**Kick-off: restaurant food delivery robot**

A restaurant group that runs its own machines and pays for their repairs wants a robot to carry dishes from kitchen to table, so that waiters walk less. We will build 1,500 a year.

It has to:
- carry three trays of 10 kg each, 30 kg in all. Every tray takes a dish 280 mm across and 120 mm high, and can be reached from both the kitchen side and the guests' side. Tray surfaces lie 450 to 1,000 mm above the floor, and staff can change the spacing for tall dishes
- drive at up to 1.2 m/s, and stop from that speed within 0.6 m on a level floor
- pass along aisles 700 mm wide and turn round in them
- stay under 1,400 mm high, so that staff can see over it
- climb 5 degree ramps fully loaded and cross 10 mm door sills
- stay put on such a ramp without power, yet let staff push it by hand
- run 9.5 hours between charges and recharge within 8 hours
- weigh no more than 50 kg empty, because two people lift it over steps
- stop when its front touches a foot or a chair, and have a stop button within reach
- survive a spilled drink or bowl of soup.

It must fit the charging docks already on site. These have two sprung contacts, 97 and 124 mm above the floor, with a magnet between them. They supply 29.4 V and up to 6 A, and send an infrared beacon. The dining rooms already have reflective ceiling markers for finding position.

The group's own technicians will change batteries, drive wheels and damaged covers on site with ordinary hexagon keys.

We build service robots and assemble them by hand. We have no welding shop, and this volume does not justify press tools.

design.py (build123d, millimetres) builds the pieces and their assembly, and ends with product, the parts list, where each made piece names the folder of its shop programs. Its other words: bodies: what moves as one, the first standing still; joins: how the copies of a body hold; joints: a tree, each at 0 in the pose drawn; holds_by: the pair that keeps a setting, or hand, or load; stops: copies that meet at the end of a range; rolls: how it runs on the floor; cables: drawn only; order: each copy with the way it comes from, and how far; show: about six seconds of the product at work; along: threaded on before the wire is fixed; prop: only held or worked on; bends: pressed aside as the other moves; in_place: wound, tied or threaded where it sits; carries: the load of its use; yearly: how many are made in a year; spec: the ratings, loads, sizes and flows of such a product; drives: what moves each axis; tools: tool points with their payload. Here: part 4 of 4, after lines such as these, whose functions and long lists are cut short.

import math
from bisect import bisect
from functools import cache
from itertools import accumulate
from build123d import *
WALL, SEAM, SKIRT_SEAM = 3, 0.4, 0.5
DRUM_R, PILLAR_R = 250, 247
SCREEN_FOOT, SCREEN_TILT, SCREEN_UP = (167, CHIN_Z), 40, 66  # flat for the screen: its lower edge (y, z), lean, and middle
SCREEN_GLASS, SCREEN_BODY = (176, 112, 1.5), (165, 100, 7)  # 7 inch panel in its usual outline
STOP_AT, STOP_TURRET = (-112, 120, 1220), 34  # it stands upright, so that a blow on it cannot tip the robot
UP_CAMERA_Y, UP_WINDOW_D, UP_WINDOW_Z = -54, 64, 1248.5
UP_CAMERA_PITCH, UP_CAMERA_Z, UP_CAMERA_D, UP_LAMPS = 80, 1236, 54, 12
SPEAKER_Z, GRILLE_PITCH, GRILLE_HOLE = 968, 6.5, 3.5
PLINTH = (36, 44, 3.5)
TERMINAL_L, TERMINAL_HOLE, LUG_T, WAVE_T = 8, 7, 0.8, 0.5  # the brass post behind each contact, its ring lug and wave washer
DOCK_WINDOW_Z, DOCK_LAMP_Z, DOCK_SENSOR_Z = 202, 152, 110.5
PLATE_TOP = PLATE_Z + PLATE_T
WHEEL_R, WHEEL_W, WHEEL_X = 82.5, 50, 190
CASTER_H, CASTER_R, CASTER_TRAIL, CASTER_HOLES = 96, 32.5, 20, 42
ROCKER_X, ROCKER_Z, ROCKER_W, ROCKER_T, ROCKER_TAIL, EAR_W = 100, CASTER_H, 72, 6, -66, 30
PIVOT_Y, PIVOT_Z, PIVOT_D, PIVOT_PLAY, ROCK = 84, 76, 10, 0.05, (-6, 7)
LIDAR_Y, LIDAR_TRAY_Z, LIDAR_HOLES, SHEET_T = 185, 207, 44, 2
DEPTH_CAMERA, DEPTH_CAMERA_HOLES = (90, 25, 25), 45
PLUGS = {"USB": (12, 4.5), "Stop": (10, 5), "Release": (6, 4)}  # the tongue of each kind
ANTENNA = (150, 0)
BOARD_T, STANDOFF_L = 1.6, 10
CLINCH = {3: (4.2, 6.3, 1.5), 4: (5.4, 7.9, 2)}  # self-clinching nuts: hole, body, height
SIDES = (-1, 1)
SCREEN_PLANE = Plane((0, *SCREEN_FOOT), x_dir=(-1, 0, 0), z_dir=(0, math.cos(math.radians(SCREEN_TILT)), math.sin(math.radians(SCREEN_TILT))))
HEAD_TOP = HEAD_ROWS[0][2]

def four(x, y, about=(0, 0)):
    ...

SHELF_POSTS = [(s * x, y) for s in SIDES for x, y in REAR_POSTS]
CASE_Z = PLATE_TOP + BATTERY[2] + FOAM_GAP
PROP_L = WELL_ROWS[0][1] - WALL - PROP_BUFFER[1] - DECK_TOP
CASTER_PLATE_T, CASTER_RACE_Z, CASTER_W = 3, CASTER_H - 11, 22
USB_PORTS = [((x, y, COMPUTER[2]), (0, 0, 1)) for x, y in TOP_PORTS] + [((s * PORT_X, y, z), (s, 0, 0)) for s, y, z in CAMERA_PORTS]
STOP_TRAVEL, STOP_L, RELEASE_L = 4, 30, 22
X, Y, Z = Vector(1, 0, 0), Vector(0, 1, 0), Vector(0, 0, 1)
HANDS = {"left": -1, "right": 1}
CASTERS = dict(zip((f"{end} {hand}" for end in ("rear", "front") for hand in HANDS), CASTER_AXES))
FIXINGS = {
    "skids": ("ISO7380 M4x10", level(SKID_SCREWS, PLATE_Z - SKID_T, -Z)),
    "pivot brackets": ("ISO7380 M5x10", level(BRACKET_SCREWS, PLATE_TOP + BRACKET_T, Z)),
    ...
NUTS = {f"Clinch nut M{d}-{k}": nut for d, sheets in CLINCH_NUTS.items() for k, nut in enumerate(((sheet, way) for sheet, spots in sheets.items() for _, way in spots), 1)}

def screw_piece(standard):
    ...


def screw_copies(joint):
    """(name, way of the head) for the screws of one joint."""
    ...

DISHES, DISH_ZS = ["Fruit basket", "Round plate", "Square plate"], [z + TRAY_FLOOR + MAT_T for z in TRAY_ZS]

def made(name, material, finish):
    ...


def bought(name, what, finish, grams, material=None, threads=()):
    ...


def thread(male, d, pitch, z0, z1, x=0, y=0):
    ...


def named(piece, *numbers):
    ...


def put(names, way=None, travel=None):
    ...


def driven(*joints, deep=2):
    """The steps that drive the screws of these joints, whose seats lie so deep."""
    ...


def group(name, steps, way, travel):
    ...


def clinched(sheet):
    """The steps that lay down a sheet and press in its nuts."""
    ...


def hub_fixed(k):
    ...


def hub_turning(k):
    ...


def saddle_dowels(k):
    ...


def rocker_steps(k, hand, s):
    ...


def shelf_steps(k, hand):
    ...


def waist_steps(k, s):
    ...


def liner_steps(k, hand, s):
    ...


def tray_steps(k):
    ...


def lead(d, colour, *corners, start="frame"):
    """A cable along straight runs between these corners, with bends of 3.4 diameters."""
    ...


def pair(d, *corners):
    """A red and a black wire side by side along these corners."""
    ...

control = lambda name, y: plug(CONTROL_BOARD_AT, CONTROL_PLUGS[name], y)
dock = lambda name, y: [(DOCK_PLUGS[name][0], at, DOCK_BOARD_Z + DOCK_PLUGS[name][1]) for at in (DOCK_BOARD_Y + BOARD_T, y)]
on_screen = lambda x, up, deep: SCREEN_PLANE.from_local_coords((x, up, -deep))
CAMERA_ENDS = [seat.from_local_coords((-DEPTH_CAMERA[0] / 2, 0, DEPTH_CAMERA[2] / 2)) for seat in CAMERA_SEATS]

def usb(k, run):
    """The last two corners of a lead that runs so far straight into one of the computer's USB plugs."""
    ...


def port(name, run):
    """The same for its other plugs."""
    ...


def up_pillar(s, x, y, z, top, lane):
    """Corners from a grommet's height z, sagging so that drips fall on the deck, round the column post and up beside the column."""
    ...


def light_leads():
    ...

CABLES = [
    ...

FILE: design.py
    *(lead(4, "blue", end, (78, end.Y, end.Z), (78, 150, 178 - 7 * s), (85 + 4 * s, 33 - 3 * s, 205), (85 + 4 * s, 33 - 3 * s, 326 + 4 * s),
           *up_pillar(1, 222, 45 + 4 * s, 326 + 4 * s, 1151 + 3 * s, 3 + 3 * s), (128 - 6 * s, 45 + 4 * s, 1151 + 3 * s), *usb(k, 32 - 8 * s)) for k, (s, end) in enumerate(zip(SIDES, CAMERA_ENDS), 3)),
    lead(4, "blue", *control("computer", -166)[::-1], (151, -166, 262), (105, -177, 262), (105, -177, 326), *up_pillar(1, 222, -52, 326, 1152, 6), *port("serial", 40)),
    lead(3.5, "grey", *dock("control", -214), (35, -212, 262), (73, -194, 262), *control("dock", -194)),
    lead(3, "black", (0, 14 - DRUM_R - PLINTH[2], DOCK_SENSOR_Z), (0, -214, DOCK_SENSOR_Z), *dock("sensor", -214)[::-1]),
    *light_leads(),
    *(wire for hand, s in HANDS.items() for wire in pair(1.4, (s * 205, -10, SPEAKER_Z + 11), (s * 205, -10, 1000), (s * 205, -60, 1050), (s * 205, -60, 1138), *port(f"{hand} speaker", 30))),
    *(lead(1.5, "black", (s * (ANTENNA[0] - 5), ANTENNA[1], 1131), (s * 120, ANTENNA[1], 1131), *port(f"{hand} antenna", 20)) for hand, s in HANDS.items()),
    lead(3, "grey", (0, 0, HEAD_TOP - 1), (0, 0, 1225), (-80, -25, 1212), (-80, 55, 1200), (-25, 55, 1205), *usb(0, 28)),
    lead(3, "black", (0, UP_CAMERA_Y, UP_CAMERA_Z - BOARD_T), (0, UP_CAMERA_Y, 1208), (70, -90, 1195), (30, -120, 1180), (-20, -85, 1190), *usb(1, 28)),
    lead(4, "black", on_screen(0, SCREEN_UP, SCREEN_GLASS[2] + SCREEN_BODY[2]), on_screen(0, SCREEN_UP, 50), (75, 55, 1178), (80, -25, 1212), *usb(2, 38)),
]

WHITE, BLACK, GLOSS, DARK_STEEL = "#f2f2f2 paint", "#2c2c2e plastic", "#19191b paint", "black paint"
HUB_MOTOR = "6.5 inch brushless servo hub motor 24 V 160 W, 8 N m, with Hall sensors, 1400-line encoder and spring-applied brake 5 N m"
CASTER = "swivel plate caster 65 mm, 96 high, 60 kg, with soft tread, on ball bearings"
STOP_BUTTON = "emergency stop button 16 mm, latching, 2 NC, 30 V 3 A"
TYRES = [[f"{hand} wheel", f"Hub tyre-{k}"] for k, hand in enumerate(HANDS, 1)] + [[f"{name} caster axle", f"Caster wheel-{k}"] for k, name in enumerate(CASTERS, 1)]
CARRIERS = {f"front {hand}": f"{hand} rocker" for hand in HANDS}
SCREEN_WAY = SCREEN_PLANE.z_dir

product = {
    "name": "Three-tray restaurant delivery robot",
    "yearly": 1500,
    "pieces": {
        **made("Rear skirt", "ABS", WHITE), **made("Front skirt", "ABS", WHITE), **made("Waist panel", "ABS", WHITE), **made("Pillar shell", "ABS", WHITE), **made("Charging panel", "ABS", WHITE),
        **made("Well", "ABS", BLACK), **made("Liner", "ABS", BLACK), **made("Head shell", "ABS", BLACK), **made("Head cover", "PC-ABS", GLOSS), **made("Wheel housing", "ABS", BLACK),
        **made("Tray", "ABS", BLACK), **made("Tray mat", "silicone", "#4a4a4c plastic"), **made("Light lens", "PC", "white plastic"),
        **made("Round window", "PC", "#141416 plastic"), **made("Ceiling window", "PC", "#141416 plastic"),
        **made("Camera visor", "PC", "#141416 plastic"), **made("Charging contact", "copper", "copper"),
        **made("Base plate", "mild steel S235", DARK_STEEL), **made("Rear shelf", "mild steel S235", DARK_STEEL),
        **made("Battery keeper", "mild steel S235", "zinc steel"), **made("Skid", "mild steel S235", "zinc steel"),
        **made("Pivot bracket", "mild steel S235", "zinc steel"), **made("Rocker", "structural steel S355", "zinc steel"), **made("Pivot pin", "stainless steel 303", "stainless steel"),
        **made("Clamp saddle", "aluminium 6061-T6", "aluminium"), **made("Clamp cap", "aluminium 6061-T6", "aluminium"), **made("Stop post", "stainless steel 303", "stainless steel"),
        **made("Bump stop", "rubber NR", "black rubber"), **made("Droop stop", "rubber NR", "black rubber"), **made("Stop sleeve", "aluminium 6061-T6", "aluminium"),
        **made("Shelf spacer", "aluminium 6061-T6", "aluminium"), **made("Battery housing", "galvanised steel DX51D", "zinc steel"), **made("Battery pad", "foam", "black rubber"),
        **made("Support post", "aluminium 6061-T6", "aluminium"), **made("Cross brace", "stainless steel 304", "stainless steel"), **made("Deck", "aluminium 5052-H32", DARK_STEEL),
        **made("Lidar tray", "aluminium 5052-H32", DARK_STEEL), **made("Camera bracket", "aluminium 5052-H32", DARK_STEEL), **made("Column post", "aluminium 6061-T6", "aluminium"),
        **made("Column", "aluminium 6063-T6", "aluminium"), **made("Tray adapter", "aluminium 6061-T6", DARK_STEEL), **made("Tray frame", "aluminium 6061-T6", DARK_STEEL),
        **made("Cable brace", "aluminium 5052-H32", "aluminium"), **made("Head frame", "aluminium 5052-H32", "aluminium"), **made("Board panel", "aluminium 5052-H32", "aluminium"),
        **made("Power board", "FR4", "green plastic"), **made("Control board", "FR4", "green plastic"), **made("Dock board", "FR4", "green plastic"), **made("Light board", "FR4", "green plastic"),
        **bought("Hub stator", HUB_MOTOR, "steel", 1250, "steel"), **bought("Hub encoder", HUB_MOTOR, "green plastic", 15), **bought("Hub magnets", HUB_MOTOR, "nickel", 175),
        **bought("Hub bearing inner ring", HUB_MOTOR, "steel", 22, "steel"), **bought("Hub bearing outer ring", HUB_MOTOR, "steel", 43, "steel"),
        **bought("Hub rotor", HUB_MOTOR, "aluminium", 800, "aluminium"), **bought("Hub cover", HUB_MOTOR, "aluminium", 150, "aluminium"), **bought("Hub tyre", HUB_MOTOR, "black rubber", 430),
        **bought("Hub brake", HUB_MOTOR, "blackened steel", 330, "steel"), **bought("Hub brake disc", HUB_MOTOR, "steel", 60, "steel"),
        **bought("Caster plate", CASTER, "zinc steel", 130, "steel"), **bought("Caster fork", CASTER, "zinc steel", 125, "steel"), **bought("Caster wheel", CASTER, "#232325 plastic", 85),
        **bought("Pivot bush", "flanged plain bush 10 x 12 x 7, polymer", "grey plastic", 0.6, "acetal (POM)"), "Pin clip": {"bought": "DIN6799 8"},
        "Dowel": {"bought": "ISO2338 5x10"}, "Lug washer": {"bought": "DIN137 M3"}, **bought("Stop washer", "large washer DIN 440, 6.6 x 22 x 2", "zinc steel", 5.4, "steel"),
        **{f"Clinch nut M{d}": {"bought": f"CLINCH M{d}"} for d in CLINCH}, "Board standoff": {"bought": "STANDOFF M3x10"}, "Antenna nut": {"bought": "ISO4035 M6"},
        **bought("Battery", "lithium-ion battery pack 7S5P 25.2 V 24 Ah with protection board, thermistor and CAN gauge, one port for charge and discharge, pull strap", "blue plastic", 3200),
        **{name: entry for label, length, grams in (("Battery standoff", CASE_Z - PLATE_TOP, 31), ("Well prop", PROP_L, 21))
           for name, entry in bought(label, f"hexagon standoff M4 x {length}, female both ends", "zinc steel", grams, "steel", [thread(False, 4, 0.7, 0, 12), thread(False, 4, 0.7, length, length - 12)]).items()},
        **bought("Well buffer", "rubber buffer 12 x 5 with M4 stud", "black rubber", 2, threads=[thread(True, 4, 0.7, 0, -6)]),
        **bought("Motor driver", "dual hub servo driver 24 V, 2 x 15 A, 30 A peak, CAN, quick-stop and forward-enable inputs", "dark grey paint", 430),
        **bought("Contactor", "DC contactor 50 A, coil 24 V 2 W", "black plastic", 130), **bought("Main fuse", "fuse holder with bolt-in fuse 40 A 58 V", "black plastic", 45),
        **bought("Logic fuse", "fuse holder with blade fuse 10 A 58 V", "black plastic", 40), **bought("Deck grommet", "rubber collar grommet for a 40 mm hole, 3 mm sheet", "black rubber", 9, "rubber"),
        **bought("Grommet", "rubber grommet for a 40 mm hole, 3 mm sheet", "black rubber", 6, "rubber"), **bought("Lidar grommet", "rubber grommet for a 16 mm hole, 2 mm sheet", "black rubber", 1, "rubber"),
        **bought("Pivot washer", "light wave spring 10.5 x 20, 1.5 high when free, 30 N at 0.5", "steel", 0.3, "spring steel"),
        **bought("Waist spacer", "self-clinching spacer 8 x 4.2 x 3.5, plain bore, knurled shank", "zinc steel", 1.3, "steel"),
        **bought("Waist nut", "U clip nut M4 for 3 mm sheet", "zinc steel", 1.3, "spring steel", [thread(False, 4, 0.7, WALL, WALL + 3.5)]),
        **bought("Terminal post", "brass standoff M3 x 8, male and female", "brass", 1.4, "brass", [thread(True, 3, 0.5, 0, -5), thread(False, 3, 0.5, TERMINAL_L, 2)]),
        **bought("Ring lug", "crimp ring terminal M3 for 1.5 mm2", "nickel", 0.6, "copper"),
        **{name: entry for kind, what in zip(PLUGS, ("USB plug", "keyed 4-way plug", "keyed 2-way plug")) for name, entry in bought(f"{kind} plug", f"{what} on its lead", "black plastic", 3).items()},
        **bought("Cable tie", "cable tie 3.6 x 100", "black plastic", 0.5, "PA6"),
        **bought("Lidar", "2D lidar sensor, 20 m, 5 V 2 W", "black plastic", 130, threads=[thread(False, 3, 0.5, 0, 8, x, y) for x, y in four(LIDAR_HOLES / 2, LIDAR_HOLES / 2)]),
        **bought("Depth camera", "USB depth camera 0.3 to 3 m, 5 V 2 W", "dark grey paint", 75, threads=[thread(False, 3, 0.5, 0, 6, s * DEPTH_CAMERA_HOLES / 2) for s in SIDES]),
        **bought("Computer", "fanless embedded computer 12 V 12 W with Wi-Fi and audio amplifier", "dark grey paint", 550),
        **bought("Antenna", "Wi-Fi rod antenna with M6 stud", "black plastic", 10, threads=[thread(True, 6, 1, 0, -6)]),
        **bought("Touch screen", "7 inch touch screen 1024 x 600, 5 V 3 W, with bonding rim", "#0c1420 plastic", 210),
        **bought("Touch key", "self-adhesive touch key 5 V", "#d8c020 plastic", 8), **bought("Ceiling camera", "USB infrared camera module 120 degrees with a ring of 12 flashed 850 nm LEDs, 5 V 2 W", "black plastic", 22),
        **bought("Speaker", "loudspeaker 42 mm, 4 ohm 3 W", "black plastic", 35), **bought("Bumper", "self-adhesive hollow safety edge switch 40 x 12 with 8.2 kohm end resistor, 5 V", "black rubber", 190),
        **bought("Dock sensor", "magnetic proximity sensor 6 mm, 5 V", "#303032 plastic", 2),
        **bought("Stop switch", STOP_BUTTON, "yellow plastic", 16, threads=[thread(True, 16, 1, 0, -14)]), **bought("Stop knob", STOP_BUTTON, "red plastic", 6),
        **bought("Release button", "momentary push button 12 mm, 30 V 2 A", "chrome", 8, threads=[thread(True, 12, 1, 0, -12)]),
        **bought("Key switch", "key switch 12 mm, 30 V 4 A", "chrome", 18, threads=[thread(True, 12, 1, 0, -14)]), "Charge socket": {"bought": "JACK 5.5x2.1"},
        **{name: entry for d, high, grams, label in ((16, 3, 2.8, "Stop"), (12, 3, 2, "Key"), (12, 3, 2, "Release"), (8, 2.5, 1.1, "Socket")) for name, entry in bought(f"{label} nut", f"panel nut M{d} x 1", "nickel", grams, "brass", [thread(False, d, 1, 0, high)]).items()},
        "Fruit basket": {"bought": "wire fruit basket 275 mm", "finish": "chrome", "grams": 750, "prop": True},
        "Round plate": {"bought": "dinner plate 210 mm", "finish": "white plastic", "grams": 320, "prop": True},
        "Square plate": {"bought": "square plate 205 mm", "finish": "white plastic", "grams": 320, "prop": True},
        # The machine screws come with a locking patch
        **{screw_piece(standard): {"bought": standard, "finish": "blackened steel"} for standard, _ in FIXINGS.values()},
    },
    "bodies": {
        "frame": ["Base plate-1"],
        **{f"{hand} rocker": [f"Rocker-{k}", *named("Pivot bush", 2 * k - 1, 2 * k), f"Clamp saddle-{k}", f"Clamp cap-{k}", *hub_fixed(k), *saddle_dowels(k), f"Caster plate-{k + 2}",
                              *(name for joint in (f"{hand} clamp", f"front {hand} caster") for name, _ in screw_copies(joint))] for k, hand in enumerate(HANDS, 1)},
        **{f"{hand} wheel": hub_turning(k) for k, hand in enumerate(HANDS, 1)},
        **{f"{name} fork": [f"Caster fork-{k}"] for k, name in enumerate(CASTERS, 1)},
        **{f"{name} caster wheel": [f"Caster wheel-{k}"] for k, name in enumerate(CASTERS, 1)},
        "stop knob": ["Stop knob-1"],
    },
    "joins": [
        *([f"Pivot bush-{k}", f"Rocker-{(k + 1) // 2}", "press"] for k in range(1, 5)),
        *([f"{stop} stop-{k}", f"Stop post-{k}", "press"] for stop in ("Droop", "Bump") for k in (1, 2)),
        *([nut, sheet, "press"] for nut, (sheet, _) in NUTS.items()),
        *([f"Board standoff-{k}", "Board panel-1", "press"] for k in range(1, 9)),
        *([f"Dowel-{k}", "Base plate-1", "press"] for k in range(1, 5)), *([dowel, f"Rocker-{k}", "press"] for k in (1, 2) for dowel in saddle_dowels(k)),
        *(join for k in range(1, 7) for join in ([f"Waist spacer-{k}", "Deck-1", "press"], [f"Waist nut-{k}", f"Waist panel-{(k + 2) // 3}", "clamp"])),
        *([f"USB plug-{k}", "Computer-1", "press"] for k in range(1, len(USB_PORTS) + 1)), ["Stop plug-1", "Stop switch-1", "press"], ["Release plug-1", "Release button-1", "press"],
        *([f"Cable tie-{k}", f"Cable brace-{(k + 1) // 2}", "linked"] for k in range(1, 9)),
        *([f"Light lens-{k}", f"Liner-{(k + 2) // 3}", "glue"] for k in range(1, 7)),
        *([f"Tray mat-{k}", f"Tray-{k}", "rests"] for k in (1, 2, 3)),
        *([f"{dish}-1", f"Tray mat-{k}", "rests"] for k, dish in enumerate(DISHES, 1)),
        *([f"Battery pad-{k}", "Battery housing-1", "glue"] for k in (1, 2)), ["Round window-1", "Charging panel-1", "glue"], ["Dock sensor-1", "Charging panel-1", "glue"],
        ["Camera visor-1", "Front skirt-1", "glue"], ["Bumper-1", "Front skirt-1", "glue"],
        ["Ceiling window-1", "Head cover-1", "glue"], ["Touch key-1", "Head cover-1", "glue"], ["Touch screen-1", "Head cover-1", "glue"],
    ],
    "joints": [
        # Each rocker is a balance beam that the floor moves: level on a flat floor, it swings when its wheel or its caster meets a sill or a dip.
        *({"name": f"{hand} rocker", "type": "hinge", "on": "frame", "moves": f"{hand} rocker", "at": [s * ROCKER_X, PIVOT_Y, PIVOT_Z], "axis": [-1, 0, 0], "range": list(ROCK), "holds_by": "load"} for hand, s in HANDS.items()),
        *({"name": f"{hand} wheel", "type": "hinge", "on": f"{hand} rocker", "moves": f"{hand} wheel", "at": [s * WHEEL_X, 0, WHEEL_R], "axis": [-1, 0, 0]} for hand, s in HANDS.items()),
        *({"name": f"{name} caster swivel", "type": "hinge", "on": CARRIERS.get(name, "frame"), "moves": f"{name} fork", "at": [x, y, CASTER_RACE_Z], "axis": [0, 0, 1]} for name, (x, y) in CASTERS.items()),
        *({"name": f"{name} caster axle", "type": "hinge", "on": f"{name} fork", "moves": f"{name} caster wheel", "at": [x, y + CASTER_TRAIL, CASTER_R], "axis": [-1, 0, 0]} for name, (x, y) in CASTERS.items()),
        {"name": "stop button", "type": "slide", "on": "frame", "moves": "stop knob", "at": list(STOP_AT), "axis": [0, 0, -1], "range": [0, STOP_TRAVEL], "holds_by": ["Stop switch-1", "Stop knob-1"]},
    ],
    "stops": [{"joint": f"{hand} rocker", "at": end, "between": [f"Rocker-{k}", f"{stop} stop-{k}"]} for k, hand in enumerate(HANDS, 1) for end, stop in zip(ROCK, ("Droop", "Bump"))],
    "bends": [[f"Droop stop-{k}", f"Rocker-{k}"] for k in (1, 2)],
    # The driver's ramps: 1.2 m/s at most, 0.5 m/s2 to start and in curves, and for a quick stop 1.5 m/s2 on the level and 0.7 downhill.
    "drives": [{"joint": f"{hand} wheel", "by": [f"Hub stator-{k}", f"Hub rotor-{k}"], "rated": 8, "peak": 15, "speed": 1200, "brake": True} for k, hand in enumerate(HANDS, 1)],
    "tools": [{"on": f"Tray-{k}", "at": [0, 0, z], "payload_kg": 10} for k, z in enumerate(DISH_ZS, 1)],
    "carries": [{"on": [f"Tray-{k}"], "newtons": 100} for k in (1, 2, 3)],
    "rolls": {"along": [0, 1, 0], "wheels": TYRES},
    "cables": CABLES,
    # Service, with the robot standing: each skirt comes off by its three screws underneath, with a hexagon key, and bares boards, fuses, sensors and the screws of its waist panel.
    # The battery is drawn out backward by its strap once its keeper is off, and a motor slides out sideways with its housing. The head cover and each pillar shell have four screws.
    "order": [
        put("Base plate-1"), put(named("Dowel", 1, 2, 3, 4), Z, 20), put(named("Skid", 1, 2), -Z, 20), put(named("Pivot bracket", 1, 2), Z, 20), *driven("skids", "pivot brackets"),
        put(named("Stop post", 1, 2), Z, 20), *driven("stop posts"), put(named("Stop sleeve", 1, 2), Z, 125), put(named("Droop stop", 1, 2), Z, 90),
        *(step for k, (hand, s) in enumerate(HANDS.items(), 1) for step in rocker_steps(k, hand, s)),
        put(named("Bump stop", 1, 2), Z, 50), put(named("Stop washer", 1, 2), Z, 20), *driven("stop washers"),
        put(named("Shelf spacer", *range(1, len(SHELF_POSTS) + 1)), Z, 20), *(step for k, hand in enumerate(HANDS, 1) for step in shelf_steps(k, hand)), *driven("shelves"),
        put(named("Wheel housing", 1, 2), Z, 140), *driven("wheel housings"),
        put(named("Battery standoff", 1, 2, 3, 4), Z, 20), *driven("battery standoffs"),
        *group("battery housing", [*clinched("Battery housing-1"), put(named("Battery pad", 1, 2), -Z, 70)], Z, 80), *driven("battery housing"), put("Motor driver-1", Z, 20), *driven("driver"),
        put("Battery-1", -Y, 350), put("Battery keeper-1", -Y, 130), *driven("battery keeper"),
        put(named("Support post", 1, 2, 3, 4), Z, 150), *driven("support feet"),
        *group("deck", [
            *clinched("Cross brace-1"), *group("deck sheet", [put("Deck-1"), put(named("Waist spacer", *range(1, 7)), Z, 20)], Z, 20),
            put(named("Column post", 1, 2), Z, 20), *driven("column posts"), put(named("Deck grommet", 1, 2, 3, 4), Z, 10),
            put(named("Well prop", 1, 2, 3, 4), Z, 20), *driven("well props"), put(named("Well buffer", 1, 2, 3, 4), Z, 20)], Z, 130),
        *driven("support heads"), put("Column-1", -X, 40), put("Column-2", X, 40), *driven("columns"),
        *(step for k, s in enumerate(SIDES, 1) for step in waist_steps(k, s)), *driven("waist"),
        *group("board panel", [
            *clinched("Board panel-1"), put(named("Board standoff", *range(1, 9)), Y, 25), put("Grommet-1", -Y, 10),
            put(["Power board-1", "Control board-1", "Contactor-1", "Main fuse-1", "Logic fuse-1"], -Y, 50), *driven("boards", "contactor and fuses", "ground stud")], -Y, 130), *driven("board panel"),
        *group("sensors", [
            *clinched("Lidar tray-1"), put("Lidar grommet-1", Y, 10), put("Lidar-1", Z, 30), *driven("lidar"),
            *group("depth cameras", [put("Camera bracket-1"), *(put(f"Depth camera-{k}", -X, 110) for k in (1, 2)), *driven("depth cameras")], -Z, 30), *driven("camera bracket")], Y, 130), *driven("lidar tray"),
        put("Well-1", Z, 840), *driven("well"),
        put(named("Cable brace", 1, 2), X, 30), put(named("Cable brace", 3, 4), -X, 30), *driven("cable braces"),
        {"put": named("Cable tie", *range(1, 9)), "in_place": "tied"},
        *group("head frame", clinched("Head frame-1"), Z, 40), *driven("head frame"), put(["Computer-1", *named("Antenna", 1, 2)], Z, 30), put(named("Antenna nut", 1, 2), -Z, 20), *driven("computer"),
        put(named("USB plug", 4, 5), X, 20),
        *(step for k, (hand, s) in enumerate(HANDS.items(), 1) for step in liner_steps(k, hand, s)), *driven("liners"),
        put(named("Tray adapter", 1, 2, 3), X, 40), put(named("Tray adapter", 4, 5, 6), -X, 40), *driven("tray adapters"),
        put("Head shell-1", -Y, 180), put("Head shell-2", Y, 180), *driven("ceiling", deep=40),
        put("Pillar shell-1", -X, 50), put("Pillar shell-2", X, 50), *driven("pillar shells", deep=22),
        # The touch key's plug is passed down through the slot before the key is stuck on; the cover's three leads are then plugged in with the cover held above the head.
        put(named("USB plug", 1, 2, 3), Z, 20),
        *group("head cover", [put("Head cover-1"), put(["Ceiling window-1", "Touch key-1"], Z, 10), put("Ceiling camera-1", -Z, 130), *driven("ceiling camera"),
                              put(["Touch screen-1", "Release button-1"], SCREEN_WAY, 30), put("Release nut-1", -SCREEN_WAY, 32), put("Release plug-1", -SCREEN_WAY, 20),
                              put(["Stop switch-1", "Stop knob-1"], Z, 35), put("Stop nut-1", -Z, 50), put("Stop plug-1", -Z, 20)], Z, 130), *driven("face"),
        *group("rear skirt", [put("Rear skirt-1"), put("Charging panel-1", -Y, 10), put(["Round window-1", *named("Charging contact", 1, 2)], -Y, 10), put("Dock sensor-1", Y, 20), *driven("contacts"),
                              *(put(named(piece, 1, 2), Y, 20) for piece in ("Terminal post", "Ring lug", "Lug washer")), *driven("lugs"), put("Dock board-1", Y, 20), *driven("dock board")], -Y, 260),
        *group("front skirt", [put("Front skirt-1"), put("Camera visor-1", -Y, 40), put("Bumper-1", Y, 160), put(["Key switch-1", "Charge socket-1"], Y, 30), put(["Key nut-1", "Socket nut-1"], -Y, 30)], Y, 260),
        *driven("skirt"),
        *(step for k in (1, 2, 3) for step in tray_steps(k)),
    ],
    "show": [
        {"move": {f"{name} caster swivel": 180 for name in CASTERS}, "seconds": 0.4},
        {"move": {"roll": 800}, "seconds": 2.3},
        {"light": True, "seconds": 0.8},
        {"move": {f"{name} caster swivel": 0 for name in CASTERS}, "seconds": 0.4},
        {"move": {"roll": 0}, "seconds": 2.3},
    ],
    "spec": {"size": [2 * DRUM_R, 520, 1254], "grams": 44000, "volts": 25.2, "watts": 60, "run_hours": 9.5},
}
